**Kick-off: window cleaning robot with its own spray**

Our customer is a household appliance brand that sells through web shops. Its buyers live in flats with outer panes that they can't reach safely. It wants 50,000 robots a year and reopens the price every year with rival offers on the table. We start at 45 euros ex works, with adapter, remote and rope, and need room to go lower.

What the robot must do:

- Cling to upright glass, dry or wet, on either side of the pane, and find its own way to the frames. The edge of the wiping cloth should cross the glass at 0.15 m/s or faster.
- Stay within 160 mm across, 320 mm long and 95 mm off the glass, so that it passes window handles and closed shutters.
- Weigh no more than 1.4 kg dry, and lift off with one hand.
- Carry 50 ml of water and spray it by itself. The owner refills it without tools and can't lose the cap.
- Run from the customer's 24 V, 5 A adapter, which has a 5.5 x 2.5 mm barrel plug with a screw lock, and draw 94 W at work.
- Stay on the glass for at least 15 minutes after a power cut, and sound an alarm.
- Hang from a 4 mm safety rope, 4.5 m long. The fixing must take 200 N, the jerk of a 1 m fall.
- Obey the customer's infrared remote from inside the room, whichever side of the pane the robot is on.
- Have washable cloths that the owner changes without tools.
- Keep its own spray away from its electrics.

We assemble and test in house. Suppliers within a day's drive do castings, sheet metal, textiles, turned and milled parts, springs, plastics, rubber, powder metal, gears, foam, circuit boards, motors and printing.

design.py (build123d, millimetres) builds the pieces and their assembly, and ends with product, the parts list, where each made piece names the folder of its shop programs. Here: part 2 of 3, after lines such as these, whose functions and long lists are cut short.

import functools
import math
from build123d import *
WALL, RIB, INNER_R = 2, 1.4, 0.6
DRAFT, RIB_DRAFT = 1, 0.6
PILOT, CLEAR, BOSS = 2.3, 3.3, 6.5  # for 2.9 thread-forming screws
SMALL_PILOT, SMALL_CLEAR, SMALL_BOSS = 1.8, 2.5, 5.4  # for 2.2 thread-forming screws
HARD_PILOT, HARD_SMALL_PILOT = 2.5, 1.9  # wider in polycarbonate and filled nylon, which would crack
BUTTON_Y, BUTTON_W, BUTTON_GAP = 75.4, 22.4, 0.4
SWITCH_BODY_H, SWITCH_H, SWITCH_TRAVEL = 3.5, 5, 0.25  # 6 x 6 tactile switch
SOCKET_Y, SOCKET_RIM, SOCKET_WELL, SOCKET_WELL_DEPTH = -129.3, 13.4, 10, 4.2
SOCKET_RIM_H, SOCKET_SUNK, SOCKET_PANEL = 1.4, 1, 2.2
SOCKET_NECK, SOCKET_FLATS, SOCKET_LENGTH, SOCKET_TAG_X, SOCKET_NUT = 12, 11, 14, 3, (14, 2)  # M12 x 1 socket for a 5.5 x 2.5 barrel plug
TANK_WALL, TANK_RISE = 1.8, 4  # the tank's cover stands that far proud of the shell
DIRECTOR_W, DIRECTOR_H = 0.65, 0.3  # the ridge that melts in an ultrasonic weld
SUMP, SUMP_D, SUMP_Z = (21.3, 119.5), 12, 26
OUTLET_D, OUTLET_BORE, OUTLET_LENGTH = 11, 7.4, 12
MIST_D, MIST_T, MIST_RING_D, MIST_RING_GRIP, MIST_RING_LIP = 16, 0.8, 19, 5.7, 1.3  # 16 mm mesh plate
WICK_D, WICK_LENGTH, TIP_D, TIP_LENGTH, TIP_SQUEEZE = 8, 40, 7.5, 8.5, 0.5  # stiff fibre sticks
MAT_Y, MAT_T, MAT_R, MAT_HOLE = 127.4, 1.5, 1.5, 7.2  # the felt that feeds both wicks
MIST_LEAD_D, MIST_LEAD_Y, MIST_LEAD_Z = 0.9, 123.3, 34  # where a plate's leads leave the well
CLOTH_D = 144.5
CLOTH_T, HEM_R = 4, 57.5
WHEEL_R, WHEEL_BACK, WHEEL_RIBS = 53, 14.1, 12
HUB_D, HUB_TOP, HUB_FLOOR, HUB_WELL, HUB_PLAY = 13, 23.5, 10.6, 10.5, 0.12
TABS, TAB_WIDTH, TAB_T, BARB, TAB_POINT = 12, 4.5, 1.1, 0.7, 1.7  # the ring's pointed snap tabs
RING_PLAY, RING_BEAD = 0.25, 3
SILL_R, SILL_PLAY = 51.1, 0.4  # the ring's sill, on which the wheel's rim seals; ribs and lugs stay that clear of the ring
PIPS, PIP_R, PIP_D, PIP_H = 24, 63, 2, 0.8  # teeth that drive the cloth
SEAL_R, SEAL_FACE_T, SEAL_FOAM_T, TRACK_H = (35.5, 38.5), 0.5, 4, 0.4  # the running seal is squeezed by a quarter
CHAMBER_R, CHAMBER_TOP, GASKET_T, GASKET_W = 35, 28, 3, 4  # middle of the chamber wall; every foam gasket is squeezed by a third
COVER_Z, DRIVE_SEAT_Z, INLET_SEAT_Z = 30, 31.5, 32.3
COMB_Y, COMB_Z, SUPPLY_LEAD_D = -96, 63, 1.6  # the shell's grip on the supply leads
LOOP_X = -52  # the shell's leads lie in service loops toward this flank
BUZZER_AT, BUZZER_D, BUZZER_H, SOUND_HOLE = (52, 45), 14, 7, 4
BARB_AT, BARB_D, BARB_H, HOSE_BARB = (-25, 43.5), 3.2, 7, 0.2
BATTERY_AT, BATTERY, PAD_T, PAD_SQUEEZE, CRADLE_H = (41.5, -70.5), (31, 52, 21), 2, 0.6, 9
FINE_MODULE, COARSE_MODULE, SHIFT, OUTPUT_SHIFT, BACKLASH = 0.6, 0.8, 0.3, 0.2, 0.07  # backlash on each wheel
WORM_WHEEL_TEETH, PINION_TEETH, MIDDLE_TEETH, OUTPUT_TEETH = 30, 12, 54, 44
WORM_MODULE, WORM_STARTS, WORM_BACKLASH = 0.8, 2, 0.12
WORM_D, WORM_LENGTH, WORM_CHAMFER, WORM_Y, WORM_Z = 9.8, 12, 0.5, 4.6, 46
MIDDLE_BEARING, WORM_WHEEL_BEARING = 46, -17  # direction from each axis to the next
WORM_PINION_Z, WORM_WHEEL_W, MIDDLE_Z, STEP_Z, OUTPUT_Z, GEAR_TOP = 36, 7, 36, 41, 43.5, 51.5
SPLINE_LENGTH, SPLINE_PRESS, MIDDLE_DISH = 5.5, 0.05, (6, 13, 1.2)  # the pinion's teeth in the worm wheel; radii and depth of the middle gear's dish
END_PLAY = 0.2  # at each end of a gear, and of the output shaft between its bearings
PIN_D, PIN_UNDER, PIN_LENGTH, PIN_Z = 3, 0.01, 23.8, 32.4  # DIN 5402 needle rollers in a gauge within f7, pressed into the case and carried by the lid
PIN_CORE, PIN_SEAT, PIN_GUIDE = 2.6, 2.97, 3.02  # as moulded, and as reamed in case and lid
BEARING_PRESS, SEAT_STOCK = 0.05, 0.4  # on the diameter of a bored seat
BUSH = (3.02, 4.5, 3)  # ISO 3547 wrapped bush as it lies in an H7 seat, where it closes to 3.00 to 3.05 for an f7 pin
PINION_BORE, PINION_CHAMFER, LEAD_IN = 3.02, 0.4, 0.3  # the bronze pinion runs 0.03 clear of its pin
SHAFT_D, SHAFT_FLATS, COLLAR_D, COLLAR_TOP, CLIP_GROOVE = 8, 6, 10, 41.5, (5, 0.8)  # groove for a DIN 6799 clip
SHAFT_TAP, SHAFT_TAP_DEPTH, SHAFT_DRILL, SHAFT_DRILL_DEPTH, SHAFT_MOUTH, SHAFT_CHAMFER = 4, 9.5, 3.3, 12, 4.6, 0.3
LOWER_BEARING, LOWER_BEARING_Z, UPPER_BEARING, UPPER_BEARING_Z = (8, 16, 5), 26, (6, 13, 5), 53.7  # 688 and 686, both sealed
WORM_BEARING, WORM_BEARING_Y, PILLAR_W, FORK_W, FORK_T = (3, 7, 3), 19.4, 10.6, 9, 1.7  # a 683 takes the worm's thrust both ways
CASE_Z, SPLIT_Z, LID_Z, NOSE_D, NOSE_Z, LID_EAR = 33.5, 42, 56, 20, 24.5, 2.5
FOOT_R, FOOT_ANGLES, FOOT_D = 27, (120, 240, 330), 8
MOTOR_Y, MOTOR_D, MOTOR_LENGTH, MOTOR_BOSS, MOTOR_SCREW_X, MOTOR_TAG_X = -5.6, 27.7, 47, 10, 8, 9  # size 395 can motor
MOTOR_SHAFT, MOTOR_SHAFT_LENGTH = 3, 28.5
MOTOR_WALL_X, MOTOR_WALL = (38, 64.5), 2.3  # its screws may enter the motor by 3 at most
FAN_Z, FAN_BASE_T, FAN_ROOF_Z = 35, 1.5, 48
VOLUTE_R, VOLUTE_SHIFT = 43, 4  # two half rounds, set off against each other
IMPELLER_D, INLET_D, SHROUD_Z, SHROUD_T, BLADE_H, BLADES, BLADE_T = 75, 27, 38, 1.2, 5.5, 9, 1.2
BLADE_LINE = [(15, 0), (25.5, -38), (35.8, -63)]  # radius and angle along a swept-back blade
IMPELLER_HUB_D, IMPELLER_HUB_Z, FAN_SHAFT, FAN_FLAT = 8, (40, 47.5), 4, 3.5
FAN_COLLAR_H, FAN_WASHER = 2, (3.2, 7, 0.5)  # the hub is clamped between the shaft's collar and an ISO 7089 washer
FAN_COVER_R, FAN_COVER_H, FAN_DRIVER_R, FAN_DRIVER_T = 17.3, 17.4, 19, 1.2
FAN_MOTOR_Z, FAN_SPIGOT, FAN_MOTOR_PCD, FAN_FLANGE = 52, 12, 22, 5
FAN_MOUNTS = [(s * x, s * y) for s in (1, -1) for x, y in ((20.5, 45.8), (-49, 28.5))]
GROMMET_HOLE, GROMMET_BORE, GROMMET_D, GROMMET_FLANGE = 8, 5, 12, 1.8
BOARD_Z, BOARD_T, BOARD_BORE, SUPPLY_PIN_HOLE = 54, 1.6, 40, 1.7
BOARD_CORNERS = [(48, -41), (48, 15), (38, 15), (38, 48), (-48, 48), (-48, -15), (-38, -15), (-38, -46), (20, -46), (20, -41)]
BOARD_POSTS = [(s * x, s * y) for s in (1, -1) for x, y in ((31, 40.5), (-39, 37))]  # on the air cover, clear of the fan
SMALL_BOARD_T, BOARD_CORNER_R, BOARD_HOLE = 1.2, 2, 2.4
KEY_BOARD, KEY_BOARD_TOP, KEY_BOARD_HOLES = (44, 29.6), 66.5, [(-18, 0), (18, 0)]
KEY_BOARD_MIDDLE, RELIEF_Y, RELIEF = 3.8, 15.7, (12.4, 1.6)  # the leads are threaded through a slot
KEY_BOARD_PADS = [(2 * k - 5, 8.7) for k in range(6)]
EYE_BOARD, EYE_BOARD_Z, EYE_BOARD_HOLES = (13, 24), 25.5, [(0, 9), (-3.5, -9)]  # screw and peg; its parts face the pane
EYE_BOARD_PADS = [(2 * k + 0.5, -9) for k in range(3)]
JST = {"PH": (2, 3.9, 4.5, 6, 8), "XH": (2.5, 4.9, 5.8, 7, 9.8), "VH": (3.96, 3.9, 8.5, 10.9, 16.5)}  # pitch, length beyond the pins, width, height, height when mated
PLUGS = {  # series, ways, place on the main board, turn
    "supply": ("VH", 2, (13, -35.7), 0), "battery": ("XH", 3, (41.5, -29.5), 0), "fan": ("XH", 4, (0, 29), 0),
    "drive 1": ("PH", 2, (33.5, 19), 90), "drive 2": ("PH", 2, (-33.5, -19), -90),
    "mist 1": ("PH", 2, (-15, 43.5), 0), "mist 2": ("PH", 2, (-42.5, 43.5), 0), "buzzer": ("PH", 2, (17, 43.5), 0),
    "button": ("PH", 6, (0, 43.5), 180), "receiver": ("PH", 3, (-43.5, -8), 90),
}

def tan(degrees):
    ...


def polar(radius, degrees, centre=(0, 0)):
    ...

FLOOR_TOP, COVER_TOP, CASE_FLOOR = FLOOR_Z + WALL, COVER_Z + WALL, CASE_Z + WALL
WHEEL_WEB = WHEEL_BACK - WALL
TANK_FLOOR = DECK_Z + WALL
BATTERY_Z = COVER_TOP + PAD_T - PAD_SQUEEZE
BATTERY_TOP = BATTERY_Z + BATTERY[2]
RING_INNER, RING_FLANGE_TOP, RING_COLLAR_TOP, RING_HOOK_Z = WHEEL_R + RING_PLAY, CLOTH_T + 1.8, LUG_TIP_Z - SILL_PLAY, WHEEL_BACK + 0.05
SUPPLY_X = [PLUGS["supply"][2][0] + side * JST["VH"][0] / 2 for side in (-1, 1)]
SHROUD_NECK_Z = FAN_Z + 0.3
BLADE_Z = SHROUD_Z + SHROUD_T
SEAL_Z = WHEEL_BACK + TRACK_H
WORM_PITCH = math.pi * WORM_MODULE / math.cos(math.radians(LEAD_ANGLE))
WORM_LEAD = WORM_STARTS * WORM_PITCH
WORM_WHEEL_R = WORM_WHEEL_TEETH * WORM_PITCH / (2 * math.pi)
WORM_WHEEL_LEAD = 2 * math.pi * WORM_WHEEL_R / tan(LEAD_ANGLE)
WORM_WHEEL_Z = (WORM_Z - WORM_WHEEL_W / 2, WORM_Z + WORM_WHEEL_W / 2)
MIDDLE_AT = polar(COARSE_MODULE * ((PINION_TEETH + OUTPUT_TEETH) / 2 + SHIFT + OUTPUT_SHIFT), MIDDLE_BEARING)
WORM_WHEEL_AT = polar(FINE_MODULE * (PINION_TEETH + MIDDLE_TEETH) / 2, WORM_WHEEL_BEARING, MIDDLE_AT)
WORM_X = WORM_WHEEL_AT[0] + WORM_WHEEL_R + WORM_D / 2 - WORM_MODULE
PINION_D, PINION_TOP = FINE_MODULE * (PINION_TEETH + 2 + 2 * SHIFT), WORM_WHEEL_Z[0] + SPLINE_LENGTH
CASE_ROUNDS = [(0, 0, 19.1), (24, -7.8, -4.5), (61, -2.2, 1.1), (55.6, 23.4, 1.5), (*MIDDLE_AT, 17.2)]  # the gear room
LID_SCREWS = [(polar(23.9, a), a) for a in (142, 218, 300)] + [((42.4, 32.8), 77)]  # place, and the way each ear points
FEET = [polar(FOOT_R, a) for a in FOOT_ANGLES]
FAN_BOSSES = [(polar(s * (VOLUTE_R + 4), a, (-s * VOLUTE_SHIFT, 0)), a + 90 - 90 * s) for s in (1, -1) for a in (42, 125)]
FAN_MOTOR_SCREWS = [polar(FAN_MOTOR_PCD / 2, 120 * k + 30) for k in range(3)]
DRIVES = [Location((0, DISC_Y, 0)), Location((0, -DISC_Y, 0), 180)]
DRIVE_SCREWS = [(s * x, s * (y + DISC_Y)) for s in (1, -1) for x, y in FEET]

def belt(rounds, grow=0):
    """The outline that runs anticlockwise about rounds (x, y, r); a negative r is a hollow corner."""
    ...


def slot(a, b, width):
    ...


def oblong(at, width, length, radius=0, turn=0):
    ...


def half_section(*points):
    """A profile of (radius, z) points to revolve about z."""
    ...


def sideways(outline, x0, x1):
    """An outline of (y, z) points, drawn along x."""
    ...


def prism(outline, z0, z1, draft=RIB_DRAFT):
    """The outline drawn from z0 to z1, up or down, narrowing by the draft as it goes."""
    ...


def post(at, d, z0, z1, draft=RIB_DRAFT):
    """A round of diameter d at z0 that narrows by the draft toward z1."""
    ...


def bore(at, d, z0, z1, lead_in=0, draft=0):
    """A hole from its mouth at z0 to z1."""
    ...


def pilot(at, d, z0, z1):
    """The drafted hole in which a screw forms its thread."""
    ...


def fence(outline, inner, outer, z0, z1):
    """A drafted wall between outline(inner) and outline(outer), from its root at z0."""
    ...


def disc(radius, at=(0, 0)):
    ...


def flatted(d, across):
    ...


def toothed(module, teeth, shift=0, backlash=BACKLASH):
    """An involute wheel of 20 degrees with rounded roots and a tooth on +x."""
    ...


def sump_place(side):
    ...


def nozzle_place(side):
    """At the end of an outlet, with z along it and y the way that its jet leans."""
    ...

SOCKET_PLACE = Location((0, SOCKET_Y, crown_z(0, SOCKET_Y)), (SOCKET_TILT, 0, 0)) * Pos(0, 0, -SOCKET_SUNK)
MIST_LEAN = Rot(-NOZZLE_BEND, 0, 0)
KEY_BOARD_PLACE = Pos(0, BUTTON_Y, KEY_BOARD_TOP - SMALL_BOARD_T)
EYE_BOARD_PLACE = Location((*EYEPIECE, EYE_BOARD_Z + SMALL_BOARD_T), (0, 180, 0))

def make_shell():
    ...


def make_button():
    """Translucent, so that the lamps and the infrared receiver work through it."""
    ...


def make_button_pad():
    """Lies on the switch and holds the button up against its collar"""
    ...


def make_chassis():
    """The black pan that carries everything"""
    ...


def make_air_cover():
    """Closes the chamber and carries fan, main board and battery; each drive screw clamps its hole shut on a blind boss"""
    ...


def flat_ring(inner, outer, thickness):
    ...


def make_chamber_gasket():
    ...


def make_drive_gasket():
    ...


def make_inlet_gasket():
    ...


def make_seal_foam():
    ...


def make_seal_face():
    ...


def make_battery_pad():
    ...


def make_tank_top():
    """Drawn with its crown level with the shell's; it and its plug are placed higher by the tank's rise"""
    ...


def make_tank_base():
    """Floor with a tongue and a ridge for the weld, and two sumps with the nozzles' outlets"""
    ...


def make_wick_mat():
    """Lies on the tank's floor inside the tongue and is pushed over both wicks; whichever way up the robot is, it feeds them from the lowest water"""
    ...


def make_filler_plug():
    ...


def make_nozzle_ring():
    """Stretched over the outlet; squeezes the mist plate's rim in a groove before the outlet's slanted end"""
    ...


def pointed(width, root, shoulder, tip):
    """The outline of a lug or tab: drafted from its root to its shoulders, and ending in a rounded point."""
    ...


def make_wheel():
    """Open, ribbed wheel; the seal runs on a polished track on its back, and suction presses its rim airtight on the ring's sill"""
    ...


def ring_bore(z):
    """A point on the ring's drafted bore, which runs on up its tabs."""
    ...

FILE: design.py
def make_cloth_ring():
    """Stretches and drives the cloth, seals through it on the pane, and snaps over the wheel; its barbs are ramped both ways, so that about 40 N at its edge pull it off"""
    inner, outer, crest = RING_INNER, CLOTH_D / 2 - CLOTH_T, RING_HOOK_Z + BARB
    bead, flange_top, tip = outer - RING_BEAD / 2, RING_FLANGE_TOP, crest + 0.3 + TAB_POINT
    with BuildPart() as tab:
        revolve(half_section(ring_bore(flange_top), (inner + TAB_T + 0.1, flange_top), (inner + TAB_T - 0.05, tip), (inner + 0.3, tip),
                             (WHEEL_R - BARB, crest + 0.3), (WHEEL_R - BARB, crest), ring_bore(RING_HOOK_Z - 0.15)), Axis.Z)
        add(sideways(pointed(TAB_WIDTH, flange_top, crest + 0.3, tip), inner - 4, inner + 4), mode=Mode.INTERSECT)
    with BuildPart() as ring:
        with BuildSketch(Plane.XZ):
            with BuildLine():
                Polyline((bead, CLOTH_T + RING_BEAD), (bead - 1.5, flange_top), (inner + 1.7, flange_top), (inner + 1.6, RING_COLLAR_TOP), (inner + 0.4, RING_COLLAR_TOP),
                         ring_bore(RING_COLLAR_TOP - 0.6), ring_bore(flange_top), (SILL_R, flange_top), (SILL_R - 0.05, CLOTH_T), (bead, CLOTH_T))
                ThreePointArc((bead, CLOTH_T), (outer, CLOTH_T + RING_BEAD / 2), (bead, CLOTH_T + RING_BEAD))
            make_face()
        revolve(axis=Axis.Z)
        with PolarLocations((inner + bead) / 2, TABS, 180 / TABS):
            add(prism(oblong((0, 0), bead - inner - 1, 1.2), flange_top - 0.5, CLOTH_T + RING_BEAD - 0.2))
        with PolarLocations(PIP_R, PIPS):
            add(post((0, 0), PIP_D, CLOTH_T, CLOTH_T - PIP_H, 35))
        with PolarLocations(0, TABS):
            add(prism(oblong((inner, 0), 8, TAB_WIDTH + 2.8), WHEEL_WEB + 1, flange_top), mode=Mode.SUBTRACT)
            add(tab.part)
    return ring.part


def make_cloth():
    """Microfibre bonnet with an elastic hem; the air passes through its middle."""
    bead = CLOTH_D / 2 - CLOTH_T - RING_BEAD / 2
    top = 2 * CLOTH_T + RING_BEAD
    with BuildPart() as cloth:
        with BuildSketch(Plane.XZ):
            with BuildLine():
                Polyline((bead, CLOTH_T), (0, CLOTH_T), (0, 0), (bead, 0))
                ThreePointArc((bead, 0), (CLOTH_D / 2, top / 2), (bead, top))
                Line((bead, top), (HEM_R, top))
                RadiusArc((HEM_R, top), (HEM_R + CLOTH_T, top - CLOTH_T), -CLOTH_T)
                Line((HEM_R + CLOTH_T, top - CLOTH_T), (bead, top - CLOTH_T))
                ThreePointArc((bead, top - CLOTH_T), (CLOTH_D / 2 - CLOTH_T, top / 2), (bead, CLOTH_T))
            make_face()
        revolve(axis=Axis.Z)
    return cloth.part


# ---- Drive
def gear_room(grow=0):
    return belt(CASE_ROUNDS, grow)


def ear(at, way, width):
    return slot(at, polar(-4, way, at), width)


def motor_holes():
    """Pilot for the motor's boss, and its two screw holes."""
    face = worm_axis(MOTOR_Y)
    return [face * bore((0, 0), MOTOR_BOSS + 0.1, 0, MOTOR_WALL + 0.3, 0.3), *[face * bore((side * MOTOR_SCREW_X, 0), 2.8, 0, MOTOR_WALL + 0.3) for side in (1, -1)]]


def worm_axis(y):
    """On the worm's axis, with z along it."""
    return Location((WORM_X, y, WORM_Z), (-90, 0, 0))


def pin_hole(at, d, mouth, end, core_end, bored):
    """Cored deeper than it is reamed, so that the pin stops on a step."""
    core = bore(at, PIN_CORE, mouth, core_end, 0.45)
    return core + bore(at, d, mouth, end) if bored else core


def gear_case(bored):
    """A shallow tray, so that the motor's screws can be driven over its rim; before or after its seats are bored"""
    middle, width = sum(MOTOR_WALL_X) / 2, MOTOR_WALL_X[1] - MOTOR_WALL_X[0]
    lean = (WORM_Z - CASE_Z) * tan(RIB_DRAFT)
    with BuildPart() as room:
        add(prism(gear_room(0.1), SPLIT_Z, CASE_FLOOR))
        fillet(room.faces().sort_by(Axis.Z)[0].edges(), INNER_R)
    with BuildPart() as case:
        add(prism(gear_room(WALL), CASE_Z, SPLIT_Z))
        add([prism(ear(at, way, SMALL_BOSS), CASE_Z, SPLIT_Z) for at, way in LID_SCREWS])
        for at, way in zip(FEET, FOOT_ANGLES):
            add([prism(slot(at, polar(-8, way, at), FOOT_D), CASE_Z, CASE_FLOOR), post(at, FOOT_D - 0.6, CASE_Z, COVER_TOP)])
        add(room.part, mode=Mode.SUBTRACT)
        add(prism(oblong((middle, MOTOR_Y), width, 2 * (MOTOR_WALL + lean)), CASE_Z, LID_Z) & prism(oblong((middle, MOTOR_Y + 5), 2 * width, 10), CASE_Z, LID_Z, 0))
        add(motor_holes(), mode=Mode.SUBTRACT)
        # a pillar, cored from below, seats the worm's bearing in line with the motor's pilot
        deep, pillar = WORM_BEARING[2] + WALL, (WORM_X, WORM_BEARING_Y + (WORM_BEARING[2] + WALL) / 2)
        add(prism(oblong(pillar, PILLAR_W + 0.2, deep + 0.2, 1), CASE_FLOOR, WORM_Z + PILLAR_W / 2))
        add(prism(oblong(pillar, PILLAR_W - 2 * WALL, 1.6, 0.5), CASE_Z, WORM_Z - PILLAR_W / 2), mode=Mode.SUBTRACT)
        add(post((WORM_X + PILLAR_W / 2 - 0.4, WORM_BEARING_Y + deep), 2.4, CASE_FLOOR, SPLIT_Z - 0.5))  # ties the pillar to the wall
        add(worm_axis(WORM_BEARING_Y) * (bore((0, 0), WORM_BEARING[1] + 0.05, -0.1, WORM_BEARING[2], 0.4) + bore((0, 0), WORM_BEARING[1] - 1.4, 0, deep + 0.1)), mode=Mode.SUBTRACT)
        add(post((0, 0), NOSE_D - 0.05, NOSE_Z + 0.5, CASE_Z, -RIB_DRAFT) + post((0, 0), NOSE_D - 0.05, NOSE_Z + 0.5, NOSE_Z, 45))
        seat, seat_top = (LOWER_BEARING[1] - BEARING_PRESS) / 2, LOWER_BEARING_Z + LOWER_BEARING[2]
        cored = seat - SEAT_STOCK / 2
        revolve(half_section((0, NOSE_Z), (seat - 0.9, NOSE_Z), (seat - 0.9, LOWER_BEARING_Z), (cored, LOWER_BEARING_Z), (cored + 0.05, seat_top), (seat + 0.3, seat_top + 0.9), (seat + 0.4, CASE_FLOOR), (0, CASE_FLOOR)), Axis.Z, mode=Mode.SUBTRACT)
        if bored:
            add(bore((0, 0), 2 * seat, CASE_FLOOR, LOWER_BEARING_Z), mode=Mode.SUBTRACT)
        for at, top in ((MIDDLE_AT, MIDDLE_Z - END_PLAY), (WORM_WHEEL_AT, WORM_PINION_Z - END_PLAY)):
            add([post(at, BOSS, CASE_Z, top), post(at, BOSS, CASE_Z, COVER_TOP)])
            add(pin_hole(at, PIN_SEAT, top, PIN_Z, COVER_TOP, bored), mode=Mode.SUBTRACT)
        add([pilot(at, HARD_SMALL_PILOT, SPLIT_Z, CASE_Z) for at, _ in LID_SCREWS], mode=Mode.SUBTRACT)
        add([bore(at, CLEAR, CASE_FLOOR, COVER_TOP) for at in FEET], mode=Mode.SUBTRACT)
    return case.part


def make_gear_case():
    return gear_case(bored=True)


def motor_wall_opening():
    return prism(oblong((MOTOR_WALL_X[0] + 19.7, MOTOR_Y + MOTOR_WALL - 4.7), 40, 10), SPLIT_Z, LID_Z)


PIN_TOP, UPPER_SEAT_TOP = PIN_Z + PIN_LENGTH + 0.3, UPPER_BEARING_Z + UPPER_BEARING[2]


def gear_lid(bored):
    """Located by the two gear pins; carries the upper bearing and keeps the grease in"""
    ceiling, seat, seat_top = LID_Z - WALL, UPPER_BEARING[1] - BEARING_PRESS, UPPER_SEAT_TOP
    with BuildPart() as room:
        add(prism(gear_room(0.1), SPLIT_Z, ceiling))
        fillet(room.faces().sort_by(Axis.Z)[-1].edges(), INNER_R)
    with BuildPart() as lid:
        add(prism(gear_room(WALL - 0.05), SPLIT_Z, LID_Z))
        fillet(lid.faces().sort_by(Axis.Z)[-1].edges(), 1.5)
        add([prism(ear(at, way, SMALL_BOSS), SPLIT_Z, SPLIT_Z + LID_EAR) for at, way in LID_SCREWS])
        add(room.part, mode=Mode.SUBTRACT)
        add(post((0, 0), UPPER_BEARING[1] + 2 * WALL, LID_Z, seat_top + 2.3, DRAFT))
        add([bore((0, 0), seat - SEAT_STOCK, ceiling, seat_top, 0.5, RIB_DRAFT), bore((0, 0), UPPER_BEARING[1] - 1.8, seat_top, seat_top + 0.6)], mode=Mode.SUBTRACT)
        if bored:
            add(bore((0, 0), seat, ceiling, seat_top), mode=Mode.SUBTRACT)
        for at, low in ((MIDDLE_AT, GEAR_TOP + END_PLAY), (WORM_WHEEL_AT, WORM_WHEEL_Z[1] + END_PLAY)):
            add([post(at, BOSS, ceiling, low), post(at, BOSS, LID_Z, PIN_TOP + 2.4)])
            add(pin_hole(at, PIN_GUIDE, low, PIN_TOP, PIN_TOP + 0.9, bored), mode=Mode.SUBTRACT)
        # a fork straddles the motor's shaft, and keeps the worm's bearing in its seat
        fork = prism(oblong((WORM_X, WORM_BEARING_Y - 0.1 - FORK_T / 2), FORK_W, FORK_T), ceiling, WORM_Z - 3)
        add(fork - worm_axis(WORM_BEARING_Y - 2 * FORK_T) * prism(belt([(0, 0, WORM_BEARING[1] / 2 - 0.7), (0, 6, WORM_BEARING[1] / 2 - 0.6)]), 0, 2 * FORK_T, 0))
        add(motor_wall_opening(), mode=Mode.SUBTRACT)
        add([bore(at, SMALL_CLEAR, SPLIT_Z + LID_EAR, SPLIT_Z) for at, _ in LID_SCREWS], mode=Mode.SUBTRACT)
    return lid.part


def make_gear_lid():
    return gear_lid(bored=True)


WORM_ROOT = WORM_D / 2 - 2.25 * WORM_MODULE
WORM_ROOT_GAP = WORM_PITCH / 2 - 2 * 1.25 * WORM_MODULE * tan(20)
WORM_BORE = MOTOR_SHAFT - 0.02


def make_worm():
    """Two starts, right hand; pressed on the motor's shaft"""
    over = WORM_D / 2 + 0.2
    flare = WORM_ROOT_GAP / 2 + (over - WORM_ROOT) * tan(20)
    gap = half_section((WORM_ROOT, -WORM_ROOT_GAP / 2), (over, -flare), (over, flare), (WORM_ROOT, WORM_ROOT_GAP / 2))
    turn = Solid.sweep(gap, Wire([Edge.make_helix(WORM_LEAD, WORM_LEAD, WORM_ROOT)]), is_frenet=True)
    with BuildPart() as worm:
        Cylinder(WORM_D / 2, WORM_LENGTH, align=(Align.CENTER, Align.CENTER, Align.MIN), rotation=(0, 0, 90))
        chamfer(worm.edges().filter_by(GeomType.CIRCLE), WORM_CHAMFER)
        for k in range(-WORM_STARTS, int(WORM_LENGTH / WORM_PITCH) + 2):
            add(turn.translate((0, 0, k * WORM_PITCH)), mode=Mode.SUBTRACT)
        add(bore((0, 0), WORM_BORE, WORM_LENGTH, 0, LEAD_IN), mode=Mode.SUBTRACT)
    return worm.part


def worm_wheel(hobbed):
    """Helical wheel with a blind, toothed socket for the first pinion, before or after its teeth are cut"""
    low, high = WORM_WHEEL_Z
    twist = 180 * WORM_WHEEL_W / WORM_WHEEL_LEAD
    hub, rim = PINION_D + 2 * WALL, 2 * (WORM_WHEEL_R - 4 * WORM_MODULE)
    with BuildPart() as wheel:
        if hobbed:
            teeth = toothed(2 * WORM_WHEEL_R / WORM_WHEEL_TEETH, WORM_WHEEL_TEETH, backlash=WORM_BACKLASH)
            loft([Location((0, 0, z), side * twist) * teeth for z, side in ((low, -1), (WORM_Z, 0), (high, 1))])
        else:
            add(post((0, 0), 2 * (WORM_WHEEL_R + WORM_MODULE) + 0.1, low, high))
        add([post((0, 0), rim, face, web, 2) - post((0, 0), hub, web, face, DRAFT) for face, web in ((high, WORM_Z + 1.3), (low, WORM_Z - 1.3))], mode=Mode.SUBTRACT)
        add(prism(toothed(FINE_MODULE, PINION_TEETH, SHIFT - SPLINE_PRESS / (2 * FINE_MODULE), BACKLASH + SPLINE_PRESS / 2), low, PINION_TOP, 0), mode=Mode.SUBTRACT)
        add([post((0, 0), PINION_D + 0.4, low, low + 1.1, 55), bore((0, 0), PIN_D + 0.3, high, PINION_TOP)], mode=Mode.SUBTRACT)
    return wheel.part


def make_worm_wheel():
    return worm_wheel(hobbed=True)


def make_first_pinion():
    """Its teeth run on into the worm wheel, which they key"""
    with BuildPart() as pinion:
        add(post((0, 0), PINION_D + 0.02, WORM_PINION_Z, PINION_TOP, 0))
        chamfer(pinion.edges().filter_by(GeomType.CIRCLE), PINION_CHAMFER)
        add(prism(toothed(FINE_MODULE, PINION_TEETH, SHIFT), WORM_PINION_Z, PINION_TOP, 0), mode=Mode.INTERSECT)
        add(bore((0, 0), PINION_BORE, WORM_PINION_Z, PINION_TOP, LEAD_IN), mode=Mode.SUBTRACT)
    return pinion.part


def middle_dish():
    inner, outer, deep = MIDDLE_DISH
    return post((0, 0), 2 * outer, MIDDLE_Z, MIDDLE_Z + deep, 12) - post((0, 0), 2 * inner, MIDDLE_Z + deep, MIDDLE_Z, 12)


def make_middle_gear():
    """Dished wheel and second pinion in one; a bush is pressed into each end"""
    with BuildPart() as gear:
        extrude(Pos(0, 0, MIDDLE_Z) * toothed(FINE_MODULE, MIDDLE_TEETH, -SHIFT), STEP_Z - MIDDLE_Z, dir=(0, 0, 1))
        extrude(Pos(0, 0, STEP_Z) * toothed(COARSE_MODULE, PINION_TEETH, SHIFT), GEAR_TOP - STEP_Z, dir=(0, 0, 1))
        add([middle_dish(), *[bore((0, 0), BUSH[1], z, STEP_Z, LEAD_IN) for z in (MIDDLE_Z, GEAR_TOP)]], mode=Mode.SUBTRACT)
    return gear.part


def make_output_gear():
    middle, rim = (OUTPUT_Z + GEAR_TOP) / 2, COARSE_MODULE * (OUTPUT_TEETH / 2 - 3.8)
    with BuildPart() as gear:
        extrude(Pos(0, 0, OUTPUT_Z) * toothed(COARSE_MODULE, OUTPUT_TEETH, OUTPUT_SHIFT), GEAR_TOP - OUTPUT_Z, dir=(0, 0, 1))
        add([post((0, 0), 2 * rim, GEAR_TOP, middle + 1.2, 2), post((0, 0), 2 * rim, OUTPUT_Z, middle - 1.2, 2)], mode=Mode.SUBTRACT)
        add([post((0, 0), HUB_D, middle, GEAR_TOP), post((0, 0), HUB_D, middle, COLLAR_TOP)])
        with PolarLocations((rim + HUB_D / 2) / 2, 6):
            add([prism(oblong((0, 0), rim - HUB_D / 2 + 1.5, RIB + 0.1), middle, z) for z in (GEAR_TOP - 0.4, OUTPUT_Z + 0.4)])
        add(prism(flatted(SHAFT_D + HUB_PLAY, SHAFT_FLATS + HUB_PLAY), COLLAR_TOP, GEAR_TOP, 0), mode=Mode.SUBTRACT)
        add(prism(flatted(SHAFT_D + 0.8, SHAFT_FLATS + 0.8), COLLAR_TOP, COLLAR_TOP + 0.5, 45), mode=Mode.SUBTRACT)
    return gear.part


COLLAR_Z, JOURNAL_Z, SHAFT_TOP, WHEEL_FLATS_TOP = LOWER_BEARING_Z + LOWER_BEARING[2], UPPER_BEARING_Z - END_PLAY, UPPER_SEAT_TOP - END_PLAY, HUB_TOP + 0.5
SLIP_R, SEAT_R, JOURNAL_R = (SHAFT_D - 0.04) / 2, (SHAFT_D + 0.008) / 2, (UPPER_BEARING[0] - 0.01) / 2  # hubs slip on, the lower bearing is pressed on, the upper one floats
SHAFT_OUTLINE = [  # radius and height, from the wheel's end up
    (SLIP_R - SHAFT_CHAMFER, HUB_FLOOR), (SLIP_R, HUB_FLOOR + SHAFT_CHAMFER), (SLIP_R, LOWER_BEARING_Z - 1), (SEAT_R, LOWER_BEARING_Z - 0.5), (SEAT_R, COLLAR_Z),
    (COLLAR_D / 2, COLLAR_Z), (COLLAR_D / 2, COLLAR_TOP), (SLIP_R, COLLAR_TOP), (SLIP_R, JOURNAL_Z), (JOURNAL_R, JOURNAL_Z),
    (JOURNAL_R, SHAFT_TOP - SHAFT_CHAMFER), (JOURNAL_R - SHAFT_CHAMFER, SHAFT_TOP),
]
CLIP_Z0 = GEAR_TOP + 0.15


def make_output_shaft():
    drilled = HUB_FLOOR + SHAFT_DRILL_DEPTH
    hole = [(0, drilled + SHAFT_DRILL / 2 / tan(70)), (SHAFT_DRILL / 2, drilled), (SHAFT_DRILL / 2, HUB_FLOOR + SHAFT_TAP_DEPTH), (SHAFT_TAP / 2, HUB_FLOOR + SHAFT_TAP_DEPTH),
            (SHAFT_TAP / 2, HUB_FLOOR + (SHAFT_MOUTH - SHAFT_TAP) / 2), (SHAFT_MOUTH / 2, HUB_FLOOR)]
    with BuildPart() as shaft:
        revolve(half_section(*SHAFT_OUTLINE, (0, SHAFT_TOP), *hole), Axis.Z)
        add(flat_ring(CLIP_GROOVE[0] / 2, SHAFT_D, CLIP_GROOVE[1]).translate((0, 0, CLIP_Z0)), mode=Mode.SUBTRACT)
        for z0, z1 in ((HUB_FLOOR, WHEEL_FLATS_TOP), (COLLAR_TOP, JOURNAL_Z)):
            add([prism(oblong((0, side * (SHAFT_FLATS / 2 + 2)), 2 * SHAFT_D, 4), z0, z1, 0) for side in (1, -1)], mode=Mode.SUBTRACT)
    return shaft.part


# ---- Fan
def volute_half(side, inner, outer, z0, z1):
    """One of the two half rounds, as a wall or (inner = 0) as a plate."""
    centre = (-side * VOLUTE_SHIFT, 0)
    whole = fence(lambda r: disc(r, centre), inner, outer, z0, z1) if inner else prism(disc(outer, centre), z0, z1)
    return whole & prism(oblong((0, side * 30), 120, 60 + 0.6 * (not inner)), z0, z1)


def make_fan_housing():
    """Double volute whose two outlets blow on the drive motors; it carries the fan motor"""
    foot, roof = FAN_Z + FAN_BASE_T, FAN_ROOF_Z + WALL
    with BuildPart() as housing:
        for side in (1, -1):
            add([volute_half(side, 0, VOLUTE_R + WALL, FAN_ROOF_Z, roof), volute_half(side, VOLUTE_R, VOLUTE_R + WALL, FAN_ROOF_Z, foot)])
        for at, way in FAN_BOSSES:
            add([post(at, SMALL_BOSS + 0.2, FAN_ROOF_Z, foot), post(at, SMALL_BOSS + 0.2, FAN_ROOF_Z, roof)])
            add(pilot(at, HARD_SMALL_PILOT, foot, FAN_ROOF_Z), mode=Mode.SUBTRACT)
        add(post((0, 0), FAN_MOTOR_PCD + 14, roof, FAN_MOTOR_Z, 20))
        add(post((0, 0), FAN_MOTOR_PCD + 10, FAN_ROOF_Z, FAN_MOTOR_Z - WALL, 20), mode=Mode.SUBTRACT)
        add([bore((0, 0), FAN_SPIGOT + 0.1, FAN_MOTOR_Z, FAN_MOTOR_Z - WALL, 0.4), *[bore(at, 3.4, FAN_MOTOR_Z, FAN_MOTOR_Z - WALL) for at in FAN_MOTOR_SCREWS]], mode=Mode.SUBTRACT)
    return housing.part


def make_fan_base():
    top = FAN_Z + FAN_BASE_T
    with BuildPart() as base:
        with BuildSketch(Plane.XY.offset(FAN_Z)):
            add([disc(VOLUTE_R + WALL, (-side * VOLUTE_SHIFT, 0)) & oblong((0, side * 30), 120, 60.6) for side in (1, -1)])
            add([slot(at, (0.7 * at[0], 0.7 * at[1]), GROMMET_D + 1) for at in FAN_MOUNTS])
            add([ear(at, way, SMALL_BOSS + 0.2) for at, way in FAN_BOSSES])
        extrude(amount=FAN_BASE_T)
        add([volute_half(side, VOLUTE_R - 1.35, VOLUTE_R - 0.1, top, top + 0.9) for side in (1, -1)])  # tongues that centre the housing
        add(bore((0, 0), INLET_D + 2 * SHROUD_T + 1.4, FAN_Z, top), mode=Mode.SUBTRACT)
        add([bore(at, GROMMET_HOLE, FAN_Z, top) for at in FAN_MOUNTS] + [bore(at, SMALL_CLEAR, FAN_Z, top) for at, _ in FAN_BOSSES], mode=Mode.SUBTRACT)
    return base.part


def fan_seat(play=0):
    with BuildSketch() as outline:
        Circle((FAN_SHAFT + play) / 2)
        with Locations((FAN_FLAT - FAN_SHAFT / 2 + play / 2, 0)):
            Rectangle(2, FAN_SHAFT, align=(Align.MIN, Align.CENTER), mode=Mode.SUBTRACT)
    return outline.sketch


def make_impeller():
    """Back plate, hub, and swept-back blades with ridges for the weld; it turns anticlockwise, and is balanced on its motor"""
    plate = BLADE_Z + BLADE_H
    line = Edge.make_three_point_arc(*[polar(r, a) for r, a in BLADE_LINE])
    with BuildSketch() as blade:
        SlotArc(line, BLADE_T + 0.1)
    with BuildSketch() as ridge:
        SlotArc(line, DIRECTOR_W)
    with BuildPart() as impeller:
        add(post((0, 0), IMPELLER_D, plate, plate + 1.5))
        with PolarLocations(0, BLADES):
            add(prism(blade.sketch, plate, BLADE_Z) + prism(ridge.sketch, BLADE_Z, BLADE_Z - DIRECTOR_H, 35))
        add([post((0, 0), IMPELLER_HUB_D, plate, z) for z in IMPELLER_HUB_Z])
        add(prism(fan_seat(0.05), *IMPELLER_HUB_Z, 0), mode=Mode.SUBTRACT)
        add(post((0, 0), FAN_SHAFT + 0.6, IMPELLER_HUB_Z[1], IMPELLER_HUB_Z[1] - 0.9, 45), mode=Mode.SUBTRACT)
    return impeller.part


def make_shroud():
    """Welded on the blades, which its rim centres; its neck runs in the fan's inlet"""
    eye, rim, neck = INLET_D / 2, IMPELLER_D / 2, SHROUD_NECK_Z
    with BuildPart() as shroud:
        revolve(half_section((eye, neck), (eye + SHROUD_T, neck), (eye + SHROUD_T + 0.05, SHROUD_Z), (rim, SHROUD_Z), (rim - 0.05, BLADE_Z + 0.6), (rim - 0.95, BLADE_Z + 0.6),
                             (rim - 1, BLADE_Z), (eye + 0.8, BLADE_Z), (eye + 0.05, BLADE_Z - 0.8)), Axis.Z)
    return shroud.part


# ---- Boards
def make_main_board():
    with BuildPart() as board:
        with BuildSketch() as outline:
            Polygon(*BOARD_CORNERS, align=None)
            fillet(outline.vertices(), BOARD_CORNER_R)
            Circle(BOARD_BORE / 2, mode=Mode.SUBTRACT)
            with Locations(*BOARD_POSTS):
                Circle(CLEAR / 2, mode=Mode.SUBTRACT)
            with Locations(*[(x, PLUGS["supply"][2][1]) for x in SUPPLY_X]):
                Circle(SUPPLY_PIN_HOLE / 2, mode=Mode.SUBTRACT)
            with Locations(DRIVE_SCREWS[1]):  # lets a driver pass, so that the drive comes out with the board in place
                Circle(2.8, mode=Mode.SUBTRACT)
        extrude(amount=BOARD_T)
    return board.part


def make_button_board():
    with BuildPart() as board:
        with BuildSketch():
            add(oblong((0, KEY_BOARD_MIDDLE), *KEY_BOARD, BOARD_CORNER_R))
            with Locations(*KEY_BOARD_HOLES):
                Circle(BOARD_HOLE / 2, mode=Mode.SUBTRACT)
            with Locations((0, RELIEF_Y)):
                SlotOverall(*RELIEF, mode=Mode.SUBTRACT)
        extrude(amount=SMALL_BOARD_T)
    return board.part


def make_receiver_board():
    with BuildPart() as board:
        with BuildSketch():
            RectangleRounded(*EYE_BOARD, BOARD_CORNER_R)
            with Locations(*EYE_BOARD_HOLES):
                Circle(BOARD_HOLE / 2, mode=Mode.SUBTRACT)
        extrude(amount=SMALL_BOARD_T)
    return board.part


def make_screw(d, length, head, head_h, tapping=False, flange=0):
    """Pan head with a cross recess; it bears on z = 0 and points to -z."""
    point = (0.1 * d, 0.8 * d) if tapping else (0.38 * d, 0.12 * d)
    with BuildPart() as screw:
        revolve(half_section((0, -length), (point[0], -length), (d / 2, point[1] - length), (d / 2, 0), (head / 2, 0), (head / 2, head_h), (0, head_h)), Axis.Z)
        fillet(screw.faces().sort_by(Axis.Z)[-1].edges(), 0.45 * head_h)
        if flange:
            Cylinder(flange / 2, 0.6, align=(Align.CENTER, Align.CENTER, Align.MIN))
        add([prism(oblong((0, 0), 0.52 * head, 0.13 * head, turn=a), head_h, 0.4 * head_h, 0) for a in (0, 90)], mode=Mode.SUBTRACT)
    return screw.part


def make_nut(d, across, high):
    with BuildPart() as nut:
        with BuildSketch():
            RegularPolygon(across / 2, 6, major_radius=False)
            Circle(d / 2, mode=Mode.SUBTRACT)
        extrude(amount=high)
    return nut.part


def make_lock_nut():
    with BuildPart() as nut:
        add(make_nut(3, 5.5, 2.4))
        revolve(half_section((1.5, 2.4), (2.6, 2.4), (2.6, 3.6), (2.2, 4), (1.5, 4)), Axis.Z)
    return nut.part


def make_inner_ring(d, outside, width):
    return flat_ring(d / 2, d / 2 + 0.16 * (outside - d), width)


def make_outer_ring(d, outside, width):
    seal, land = d / 2 + 0.16 * (outside - d) + 0.05, outside / 2 - 0.14 * (outside - d)
    with BuildPart() as ring:
        revolve(half_section((seal, 0.3), (land, 0.3), (land, 0), (outside / 2, 0), (outside / 2, width), (land, width), (land, width - 0.3), (seal, width - 0.3)), Axis.Z)
    return ring.part


def make_gear_pin():
    with BuildPart() as pin:
        Cylinder((PIN_D - PIN_UNDER) / 2, PIN_LENGTH, align=(Align.CENTER, Align.CENTER, Align.MIN))
        chamfer(pin.edges().filter_by(GeomType.CIRCLE), 0.2)
    return pin.part


def make_bush():
    with BuildPart() as bush:
        add(flat_ring(BUSH[0] / 2, BUSH[1] / 2, BUSH[2]))
        chamfer(bush.edges().filter_by(GeomType.CIRCLE), 0.15)
    return bush.part


def make_e_clip():
    with BuildPart() as clip:
        with BuildSketch():
            Circle(5.5)
            Circle(CLIP_GROOVE[0] / 2, mode=Mode.SUBTRACT)
            Polygon((0, -2.05), (2, -2.05), (6, -3), (6, 3), (2, 2.05), (0, 2.05), align=None, mode=Mode.SUBTRACT)
        extrude(amount=0.7)
    return clip.part

def make_drive_motor():
    with BuildPart() as motor:
        add(post((0, 0), MOTOR_D, 0, 5.5 - MOTOR_LENGTH, 0))
        fillet(motor.faces().sort_by(Axis.Z)[-1].edges(), 0.9)
        add([post((0, 0), MOTOR_D - 1, -5, -MOTOR_LENGTH, 0), post((0, 0), MOTOR_BOSS, 2, -MOTOR_LENGTH - 2.5, 0)])
        add([prism(oblong((side * MOTOR_TAG_X, 0), 0.4, 2.8), -MOTOR_LENGTH, -MOTOR_LENGTH - 5, 0) for side in (1, -1)])
        add([bore((0, 0), MOTOR_SHAFT + 0.04, 2, -6), *[bore((side * MOTOR_SCREW_X, 0), 2.5, 0, -4) for side in (1, -1)]], mode=Mode.SUBTRACT)
    return motor.part


def make_drive_motor_shaft():
    with BuildPart() as shaft:
        add(post((0, 0), MOTOR_SHAFT, -5.9, MOTOR_SHAFT_LENGTH, 0))
        chamfer(shaft.edges().group_by(Axis.Z)[-1], 0.3)
    return shaft.part


def make_fan_motor_mount():
    with BuildPart() as mount:
        revolve(half_section((5, -1.8), (FAN_SPIGOT / 2, -1.8), (FAN_SPIGOT / 2, 0), (15, 0), (15, FAN_FLANGE), (6.5, FAN_FLANGE), (6.5, 18), (5, 18)), Axis.Z)
        add([bore(at, 3, 0, FAN_FLANGE) for at in FAN_MOTOR_SCREWS], mode=Mode.SUBTRACT)
    return mount.part


def make_fan_motor_stator():
    with BuildPart() as stator:
        with BuildSketch(Plane.XY.offset(8)):
            Circle(12.7)
            Circle(6.5, mode=Mode.SUBTRACT)
            with PolarLocations(11, 9):
                Rectangle(5, 1.4, mode=Mode.SUBTRACT)
        extrude(amount=10)
    return stator.part


def make_fan_motor_rotor():
    shoulder, seat = (z - FAN_MOTOR_Z for z in IMPELLER_HUB_Z[::-1])
    collar = [(IMPELLER_HUB_D / 2, shoulder), (IMPELLER_HUB_D / 2, shoulder + FAN_COLLAR_H), (2.48, shoulder + FAN_COLLAR_H)]
    with BuildPart() as rotor:
        revolve(half_section((0, shoulder), *collar, (2.48, 18.1), (3.2, 18.1), (3.2, 20), (13, 20), (13, 7.5), (15.5, 7.5), (15.5, 20.5), (14.5, 21.5), (0, 21.5)), Axis.Z)
        add([prism(fan_seat(), shoulder, seat + 0.8, 0), post((0, 0), 3, seat + 0.8, seat - 5.5, 0)])
    return rotor.part


def make_fan_motor_cover():
    """Stands on the driver board and keeps all leads off the bell; the motor's own leads are soldered outside it."""
    with BuildPart() as cover:
        add(post((0, 0), 2 * FAN_COVER_R, 0, FAN_COVER_H, 0))
        fillet(cover.edges().group_by(Axis.Z)[-1], 1.5)
        add(post((0, 0), 2 * FAN_COVER_R - 2, 0, FAN_COVER_H - 1, 0), mode=Mode.SUBTRACT)
        with PolarLocations(10, 12):
            add(post((0, 0), 2.5, FAN_COVER_H - 1, FAN_COVER_H, 0), mode=Mode.SUBTRACT)
    return cover.part


def make_grommet():
    with BuildPart() as grommet:
        add([post((0, 0), GROMMET_D, 0, -GROMMET_FLANGE, 0), post((0, 0), GROMMET_D, FAN_BASE_T, FAN_BASE_T + GROMMET_FLANGE, 0)])
        fillet(grommet.edges().filter_by(GeomType.CIRCLE), 0.7)
        add(post((0, 0), GROMMET_HOLE, 0, FAN_BASE_T, 0))
        add(bore((0, 0), GROMMET_BORE, -GROMMET_FLANGE, FAN_BASE_T + GROMMET_FLANGE), mode=Mode.SUBTRACT)
    return grommet.part


def make_battery():
    with BuildPart() as pack:
        Box(*BATTERY, align=(Align.CENTER, Align.CENTER, Align.MIN))
        fillet(pack.edges(), 2)
    return pack.part


def make_socket():
    well = SOCKET_RIM_H - SOCKET_WELL_DEPTH
    with BuildPart() as socket:
        add(post((0, 0), SOCKET_RIM, 0, SOCKET_RIM_H, 0))
        chamfer(socket.edges().group_by(Axis.Z)[-1], 0.2)
        add(prism(Rot(0, 0, 90) * flatted(SOCKET_NECK, SOCKET_FLATS), 0, -SOCKET_LENGTH, 0))
        add([bore((0, 0), SOCKET_WELL, SOCKET_RIM_H, well), bore((0, 0), 5.7, well, well - 9.5)], mode=Mode.SUBTRACT)
    return socket.part


def make_socket_contacts():
    floor = SOCKET_RIM_H - SOCKET_WELL_DEPTH - 9.5
    with BuildPart() as contacts:
        add(post((0, 0), 2.45, floor, floor + 7.5, 0))
        fillet(contacts.edges().group_by(Axis.Z)[-1], 0.8)
        add([prism(oblong((side * SOCKET_TAG_X, 0), 2.2, 0.4), -SOCKET_LENGTH, -SOCKET_LENGTH - 4.5, 0) for side in (1, -1)])
    return contacts.part


def make_switch():
    with BuildPart() as switch:
        add(prism(oblong((0, 0), 6, 6), 0, SWITCH_BODY_H, 0))
        add([prism(oblong((0, side * 2.25), 9, 0.7), 0, 0.3, 0) for side in (1, -1)])
        add(bore((0, 0), 3.7, SWITCH_BODY_H, 2.7 - SWITCH_TRAVEL), mode=Mode.SUBTRACT)
    return switch.part


def make_switch_plunger():
    with BuildPart() as plunger:
        add(post((0, 0), 3.5, 2.7, SWITCH_H, 0))
    return plunger.part


def make_buzzer():
    """Its mouth is on z = 0."""
    with BuildPart() as buzzer:
        add(post((0, 0), BUZZER_D, 0, BUZZER_H, 0))
        chamfer(buzzer.edges().filter_by(GeomType.CIRCLE), 0.3)
        add(bore((0, 0), SOUND_HOLE / 2, 0, 2), mode=Mode.SUBTRACT)
    return buzzer.part


def make_mist_plate():
    """A piezo ring on a steel foil whose middle is a fine mesh."""
    with BuildPart() as plate:
        add(post((0, 0), MIST_D, 0, MIST_T, 0))
        add(bore((0, 0), MIST_D / 2, MIST_T, 0.25), mode=Mode.SUBTRACT)
    return plate.part


def make_wick():
    """Pushed down to the floor of its sump; it reaches across the tank."""
    with BuildPart() as wick:
        add(post((0, 0), WICK_D, 0, WICK_LENGTH, 0))
        chamfer(wick.edges().filter_by(GeomType.CIRCLE), 0.5)
    return wick.part


def make_wick_tip():
    """Pushed into the outlet, and squeezed between wick and mist plate; it is renewed by pulling off the nozzle ring."""
    with BuildPart() as tip:
        add(post((0, 0), TIP_D, 0, TIP_LENGTH, 0))
        fillet(tip.edges().group_by(Axis.Z)[-1], TIP_D / 2 - 0.4)
    return tip.part


SENSOR_H, SENSOR_PORT = 3.4, 5  # XGZP6859D


def make_pressure_sensor():
    with BuildPart() as sensor:
        add([prism(oblong((0, 0), 7, 7), 0, -SENSOR_H, 0), post((0, 0), BARB_D, -SENSOR_H, -SENSOR_H - SENSOR_PORT, 0)])
        add(bore((0, 0), 1.1, -SENSOR_H - SENSOR_PORT, -SENSOR_H), mode=Mode.SUBTRACT)
    return sensor.part


def make_pressure_tube():
    return flat_ring(1.4, 2.3, BOARD_Z - SENSOR_H - COVER_TOP - 1)


def make_header(series, ways):
    """Shrouded socket with a key slot."""
    pitch, ends, width, high, _ = JST[series]
    length = pitch * (ways - 1) + ends
    with BuildPart() as header:
        add(prism(oblong((0, 0), length, width), 0, high, 0))
        add([prism(oblong((0, 0), length - 1.2, width - 1.2), 1.5, high, 0), prism(oblong((0, -width / 2), 1.4, 2), 2.5, high, 0)], mode=Mode.SUBTRACT)
    return header.part


def make_plug(series, ways):
    pitch, ends, width, high, mated = JST[series]
    length = pitch * (ways - 1) + ends
    with BuildPart() as plug:
        add([prism(oblong((0, 0), length - 1.2, width - 1.16), 1.5, high + 0.4, 0), prism(oblong((0, 0), length, width), high + 0.4, mated, 0), prism(oblong((0, 0.5 - width / 2), 1.2, 1), 2.7, high + 0.4, 0)])
    return plug.part


# ---- Places
def meshed(turn, teeth, bearing, next_teeth):
    """The turn of a wheel whose gap faces a tooth of the wheel before it."""
    return bearing + 180 + (180 - teeth * (turn - bearing)) / next_teeth


def plug_place(name):
    _, _, at, turn = PLUGS[name]
    return Location((*at, BOARD_Z + BOARD_T), turn)


def from_below(at, z):
    return Location((*at, z), (180, 0, 0))


def point(place, *at):
    return [round(v, 2) for v in (place * Pos(*at)).position]


def direction(place, *way):
    return [round(v, 3) for v in (place * Pos(*way)).position - place.position]


MIDDLE_TURN = meshed(0, OUTPUT_TEETH, MIDDLE_BEARING, PINION_TEETH)
WORM_WHEEL_TURN = meshed(MIDDLE_TURN, MIDDLE_TEETH, WORM_WHEEL_BEARING, PINION_TEETH)
WORM_TURN = -360 * (WORM_WHEEL_AT[1] - WORM_Y) / WORM_LEAD - WORM_WHEEL_TEETH / WORM_STARTS * WORM_WHEEL_TURN
MOTOR_PLACE = Location(Plane((WORM_X, MOTOR_Y, WORM_Z), x_dir=(-1, 0, 0), z_dir=(0, 1, 0)))
MIST_PLACES = [nozzle_place(side) * MIST_LEAN for side in (1, -1)]


# ---- Wiring
def pin(name, k):
    """Where wire k enters the plug."""
    series, ways = PLUGS[name][:2]
    return point(plug_place(name), (k - (ways - 1) / 2) * JST[series][0], 0, JST[series][4])


def wire(d, colour, plug, k, arch, *corners):
    """From its terminal round the corners, with rounded bends, and down into its plug from the height of the arch."""
    end = pin(plug, k)
    corners = [Vector(c) for c in (*corners, (*end[:2], arch), end)]
    ways = [(b - a).normalized() for a, b in zip(corners, corners[1:])]
    through = [(corners[0], ways[0])]
    for corner, before, after in zip(corners[1:], ways, ways[1:]):
        reach = 3.5 * d * tan(before.get_angle(after) / 2)
        through += [(corner - before * reach, before), (corner + after * reach, after)]
    through.append((corners[-1], ways[-1]))
    return {"d": d, "finish": f"{colour} plastic", "through": [["body", [round(v, 2) for v in at], [round(v, 3) for v in way]] for at, way in through]}


def beside(offset, z, *corners):
    """The corners of a level run, moved that far to its right."""
    rights = [Vector(b[1] - a[1], a[0] - b[0]).normalized() for a, b in zip(corners, corners[1:])]
    return [Vector(*at, z) + (a + b) * (offset / (1 + a.dot(b))) for at, a, b in zip(corners, rights[:1] + rights, rights + rights[-1:])]


def harness():
    """The leads of socket, button and mist plates are long enough to be plugged with the shell lying open beside the chassis; their loops fold into the free bays as it closes."""
    wires, supply_x = [], sum(SUPPLY_X) / 2
    for k, (side, colour) in enumerate(((-1, "red"), (1, "black"))):
        tag, x = point(SOCKET_PLACE, side * SOCKET_TAG_X, 0.2, -SOCKET_LENGTH - 3), SUPPLY_X[k]
        loop = beside(x - supply_x, COMB_Z, (supply_x, COMB_Y - 6), (supply_x, -85), (LOOP_X, -85), (LOOP_X, -68), (supply_x, -68), (supply_x, -55))
        wires.append(wire(SUPPLY_LEAD_D, colour, "supply", k, 77.8, tag, (tag[0], -115, tag[2] + 1), *loop, (x, -48, 77.8)))
        x, y = BUZZER_AT[0] + 0.75 * side, BUZZER_AT[1]
        wires.append(wire(0.9, colour, "buzzer", k, 67.5, (x, y, FLOOR_TOP + BUZZER_H), (x, y, 30.4), (x - 1, 10 + side, 30.4), (x - 1, 10 + side, 67.5)))
        for n, (place, s) in enumerate(zip(DRIVES, (1, -1)), 1):
            tag, arch = point(place * MOTOR_PLACE, -side * MOTOR_TAG_X, 1.4, -MOTOR_LENGTH - 3.5), 69.3
            rise = [(*tag[:2], arch)] if k == 0 else [(*tag[:2], 54), (s * (WORM_X - 5), s * 20, arch)]
            wires.append(wire(1.2, colour, f"drive {n}", k, arch, tag, *rise))
        for n, (place, s, level, riser_x) in enumerate(zip(MIST_PLACES, (1, -1), (36, 39), (-27, -42.5)), 1):
            e = side * MIST_LEAD_D / 2
            out = [point(place, e, r, MIST_T + 0.5) for r in (MIST_D / 2 - 2, MIST_D - 3.5)]
            under = [(s * x, MIST_LEAD_Y + s * e, z) for x, z in ((23, 22), (14.6, 22), (14.6, MIST_LEAD_Z))]
            leave = beside(e, MIST_LEAD_Z, (s * 14.6, MIST_LEAD_Y), (s * 5, MIST_LEAD_Y), (s * 5, 113))[1]
            loop = beside(e, level, (s * 5, MIST_LEAD_Y), (s * 5, 113), (-15, 105), (-34, 105), (-34, 80), (LOOP_X - 4, 80), (LOOP_X - 4, 52.5), (riser_x, 52.5))[1:]
            wires.append(wire(MIST_LEAD_D, colour, f"mist {n}", k, 68, *out, *under, leave, *loop, (loop[-1].X, loop[-1].Y, 68)))
    for k, colour in enumerate(("red", "yellow", "black")):
        x, y = pin("battery", k)[0], BATTERY_AT[1] + BATTERY[1] / 2 - 3
        wires.append(wire(1.3, colour, "battery", k, 70.5, (x, y, BATTERY_TOP), (x, y, 70.5)))
        pad, y = point(EYE_BOARD_PLACE, *EYE_BOARD_PADS[k], 0), pin("receiver", k)[1]
        wires.append(wire(0.9, colour, "receiver", k, 67.5, pad, (*pad[:2], 36), (-51, y, 49), (-51, y, 67.5)))
    for k, colour in enumerate(("red", "black", "blue", "yellow")):
        x, y = pin("fan", k)[0], FAN_COVER_R + 0.8
        wires.append(wire(1.3, colour, "fan", k, 71, (x, y, FAN_MOTOR_Z + FAN_FLANGE + FAN_DRIVER_T), (x, y, 71)))
    for k, colour in enumerate(("red", "black", "white", "white", "white", "white")):
        (x, y, z), relief, level = point(KEY_BOARD_PLACE, *KEY_BOARD_PADS[k], SMALL_BOARD_T), BUTTON_Y + RELIEF_Y, 60.5
        loop = beside(x / 2, level, (0, relief), (0, 101), (LOOP_X + 2, 101), (LOOP_X + 2, 60.5), (0, 60.5), (0, 50.5))[1:-1]
        wires.append(wire(0.9, colour, "button", k, 69, (x, y, z), (x, y, 70.5), (x, relief, 70.5), (x, relief, level), *loop, (-x, 50.5, level), (-x, 50.5, 69)))
    return wires


if __name__ == "__main__":
    case, lid, worm, first_gear, middle_gear, output_gear, shaft = make_gear_case(), make_gear_lid(), make_worm(), make_worm_wheel(), make_middle_gear(), make_output_gear(), make_output_shaft()
    pinion, wheel, cloth_ring, cloth, nozzle_ring, pad = make_first_pinion(), make_wheel(), make_cloth_ring(), make_cloth(), make_nozzle_ring(), make_battery_pad()
    case_screw, drive_screw = make_screw(2.9, 9.5, 5.5, 2.4, True), make_screw(2.9, 13, 5.5, 2.4, True)
    lid_screw, board_screw, mount_screw = make_screw(2.2, 9.5, 4.2, 1.8, True), make_screw(2.2, 6.5, 4.2, 1.8, True), make_screw(2.2, 6.5, 4.2, 1.8, True, 8)
    motor_screw, fan_motor_screw, wheel_screw = make_screw(2.5, 5, 5, 2.1), make_screw(3, 6, 5.6, 2.4), make_screw(SHAFT_TAP, 10, 8, 3.1)
    on_motor = Pos(0, 0, FAN_MOTOR_Z)
    two_way = [name for name in PLUGS if PLUGS[name][:2] == ("PH", 2)]
    assembly = Compound(children=[
        Pos() * make_chassis(),  # Chassis-1
        Pos() * make_shell(),  # Shell-1
        Pos() * make_button(),  # Button-1
        Pos(0, BUTTON_Y, KEY_BOARD_TOP + SWITCH_BODY_H) * make_button_pad(),  # Button pad-1
        Pos(0, 0, TANK_RISE) * make_tank_top(),  # Tank top-1
        Pos() * make_tank_base(),  # Tank base-1
        Pos(0, 0, TANK_RISE) * make_filler_plug(),  # Filler plug-1
        *[nozzle_place(side) * nozzle_ring for side in (1, -1)],  # Nozzle ring
        *[place * make_mist_plate() for place in MIST_PLACES],  # Mist plate
        *[sump_place(side) * Pos(0, 0, SUMP_Z + TANK_WALL) * make_wick() for side in (1, -1)],  # Wick
        *[nozzle_place(side) * Pos(0, 0, WICK_D / 2 - TIP_SQUEEZE - OUTLET_LENGTH) * make_wick_tip() for side in (1, -1)],  # Wick tip
        Pos(0, MAT_Y, TANK_FLOOR) * make_wick_mat(),  # Wick mat-1
        SOCKET_PLACE * make_socket(),  # Socket-1
        SOCKET_PLACE * make_socket_contacts(),  # Socket contacts-1
        SOCKET_PLACE * Pos(0, 0, -SOCKET_PANEL - SOCKET_NUT[1]) * make_nut(SOCKET_NECK, *SOCKET_NUT),  # Socket nut-1
        Pos(0, 0, COVER_Z - GASKET_T) * make_chamber_gasket(),  # Chamber gasket-1
        Pos() * make_air_cover(),  # Air cover-1
        *[place * Pos(0, 0, DRIVE_SEAT_Z) * make_drive_gasket() for place in DRIVES],  # Drive gasket
        *[place * case for place in DRIVES],  # Gear case
        *[place * lid for place in DRIVES],  # Gear lid
        *[place * MOTOR_PLACE * make_drive_motor() for place in DRIVES],  # Drive motor
        *[place * MOTOR_PLACE * make_drive_motor_shaft() for place in DRIVES],  # Drive motor shaft
        *[place * MOTOR_PLACE * Location((0, 0, WORM_Y - MOTOR_Y), WORM_TURN) * worm for place in DRIVES],  # Worm
        *[place * Location(WORM_WHEEL_AT, WORM_WHEEL_TURN) * first_gear for place in DRIVES],  # Worm wheel
        *[place * Location(WORM_WHEEL_AT, WORM_WHEEL_TURN) * pinion for place in DRIVES],  # First pinion
        *[place * Location(MIDDLE_AT, MIDDLE_TURN) * middle_gear for place in DRIVES],  # Middle gear
        *[place * Pos(*MIDDLE_AT, z) * make_bush() for place in DRIVES for z in (MIDDLE_Z + LEAD_IN, GEAR_TOP - LEAD_IN - BUSH[2])],  # Gear bush
        *[place * output_gear for place in DRIVES],  # Output gear
        *[place * shaft for place in DRIVES],  # Output shaft
        *[place * Pos(0, 0, CLIP_Z0) * make_e_clip() for place in DRIVES],  # Shaft clip
        *[place * Pos(*at, PIN_Z) * make_gear_pin() for place in DRIVES for at in (MIDDLE_AT, WORM_WHEEL_AT)],  # Gear pin
        *[place * Pos(0, 0, LOWER_BEARING_Z) * make_outer_ring(*LOWER_BEARING) for place in DRIVES],  # Lower bearing outer
        *[place * Pos(0, 0, LOWER_BEARING_Z) * make_inner_ring(*LOWER_BEARING) for place in DRIVES],  # Lower bearing inner
        *[place * Pos(0, 0, UPPER_BEARING_Z) * make_outer_ring(*UPPER_BEARING) for place in DRIVES],  # Upper bearing outer
        *[place * Pos(0, 0, UPPER_BEARING_Z) * make_inner_ring(*UPPER_BEARING) for place in DRIVES],  # Upper bearing inner
        *[place * worm_axis(WORM_BEARING_Y) * make_outer_ring(*WORM_BEARING) for place in DRIVES],  # Worm bearing outer
        *[place * worm_axis(WORM_BEARING_Y) * make_inner_ring(*WORM_BEARING) for place in DRIVES],  # Worm bearing inner
        *[place * Pos(0, 0, SEAL_Z + SEAL_FACE_T) * make_seal_foam() for place in DRIVES],  # Seal foam
        *[place * Pos(0, 0, SEAL_Z) * make_seal_face() for place in DRIVES],  # Seal face
        *[place * wheel for place in DRIVES],  # Wheel
        *[place * cloth_ring for place in DRIVES],  # Cloth ring
        *[place * cloth for place in DRIVES],  # Cloth
        Pos(0, 0, INLET_SEAT_Z) * make_inlet_gasket(),  # Inlet gasket-1
        Pos() * make_fan_base(),  # Fan base-1
        Pos() * make_fan_housing(),  # Fan housing-1
        Pos() * make_impeller(),  # Impeller-1
        Pos() * make_shroud(),  # Shroud-1
        on_motor * make_fan_motor_mount(),  # Fan motor mount-1
        on_motor * Pos(0, 0, FAN_FLANGE) * flat_ring(6.5, FAN_DRIVER_R, FAN_DRIVER_T),  # Fan motor driver-1
        on_motor * Pos(0, 0, FAN_FLANGE + FAN_DRIVER_T) * make_fan_motor_cover(),  # Fan motor cover-1
        on_motor * make_fan_motor_stator(),  # Fan motor stator-1
        *[on_motor * Pos(0, 0, z) * flat_ring(2.5, 5, 4) for z in (-1, 14)],  # Fan motor bearing
        on_motor * make_fan_motor_rotor(),  # Fan motor rotor-1
        from_below((0, 0), IMPELLER_HUB_Z[0]) * flat_ring(FAN_WASHER[0] / 2, FAN_WASHER[1] / 2, FAN_WASHER[2]),  # Impeller washer-1
        from_below((0, 0), IMPELLER_HUB_Z[0] - FAN_WASHER[2]) * make_lock_nut(),  # Impeller nut-1
        *[Pos(*at, FAN_Z) * make_grommet() for at in FAN_MOUNTS],  # Grommet
        Pos(*BATTERY_AT, BATTERY_Z) * make_battery(),  # Battery-1
        *[Pos(*BATTERY_AT, z) * pad for z in (BATTERY_Z - PAD_T, BATTERY_TOP)],  # Battery pad
        Pos(0, 0, BOARD_Z) * make_main_board(),  # Main board-1
        Pos(*BARB_AT, BOARD_Z) * make_pressure_sensor(),  # Pressure sensor-1
        Pos(*BARB_AT, COVER_TOP + 0.5) * make_pressure_tube(),  # Pressure tube-1
        KEY_BOARD_PLACE * make_button_board(),  # Button board-1
        Pos(0, BUTTON_Y, KEY_BOARD_TOP) * make_switch(),  # Switch-1
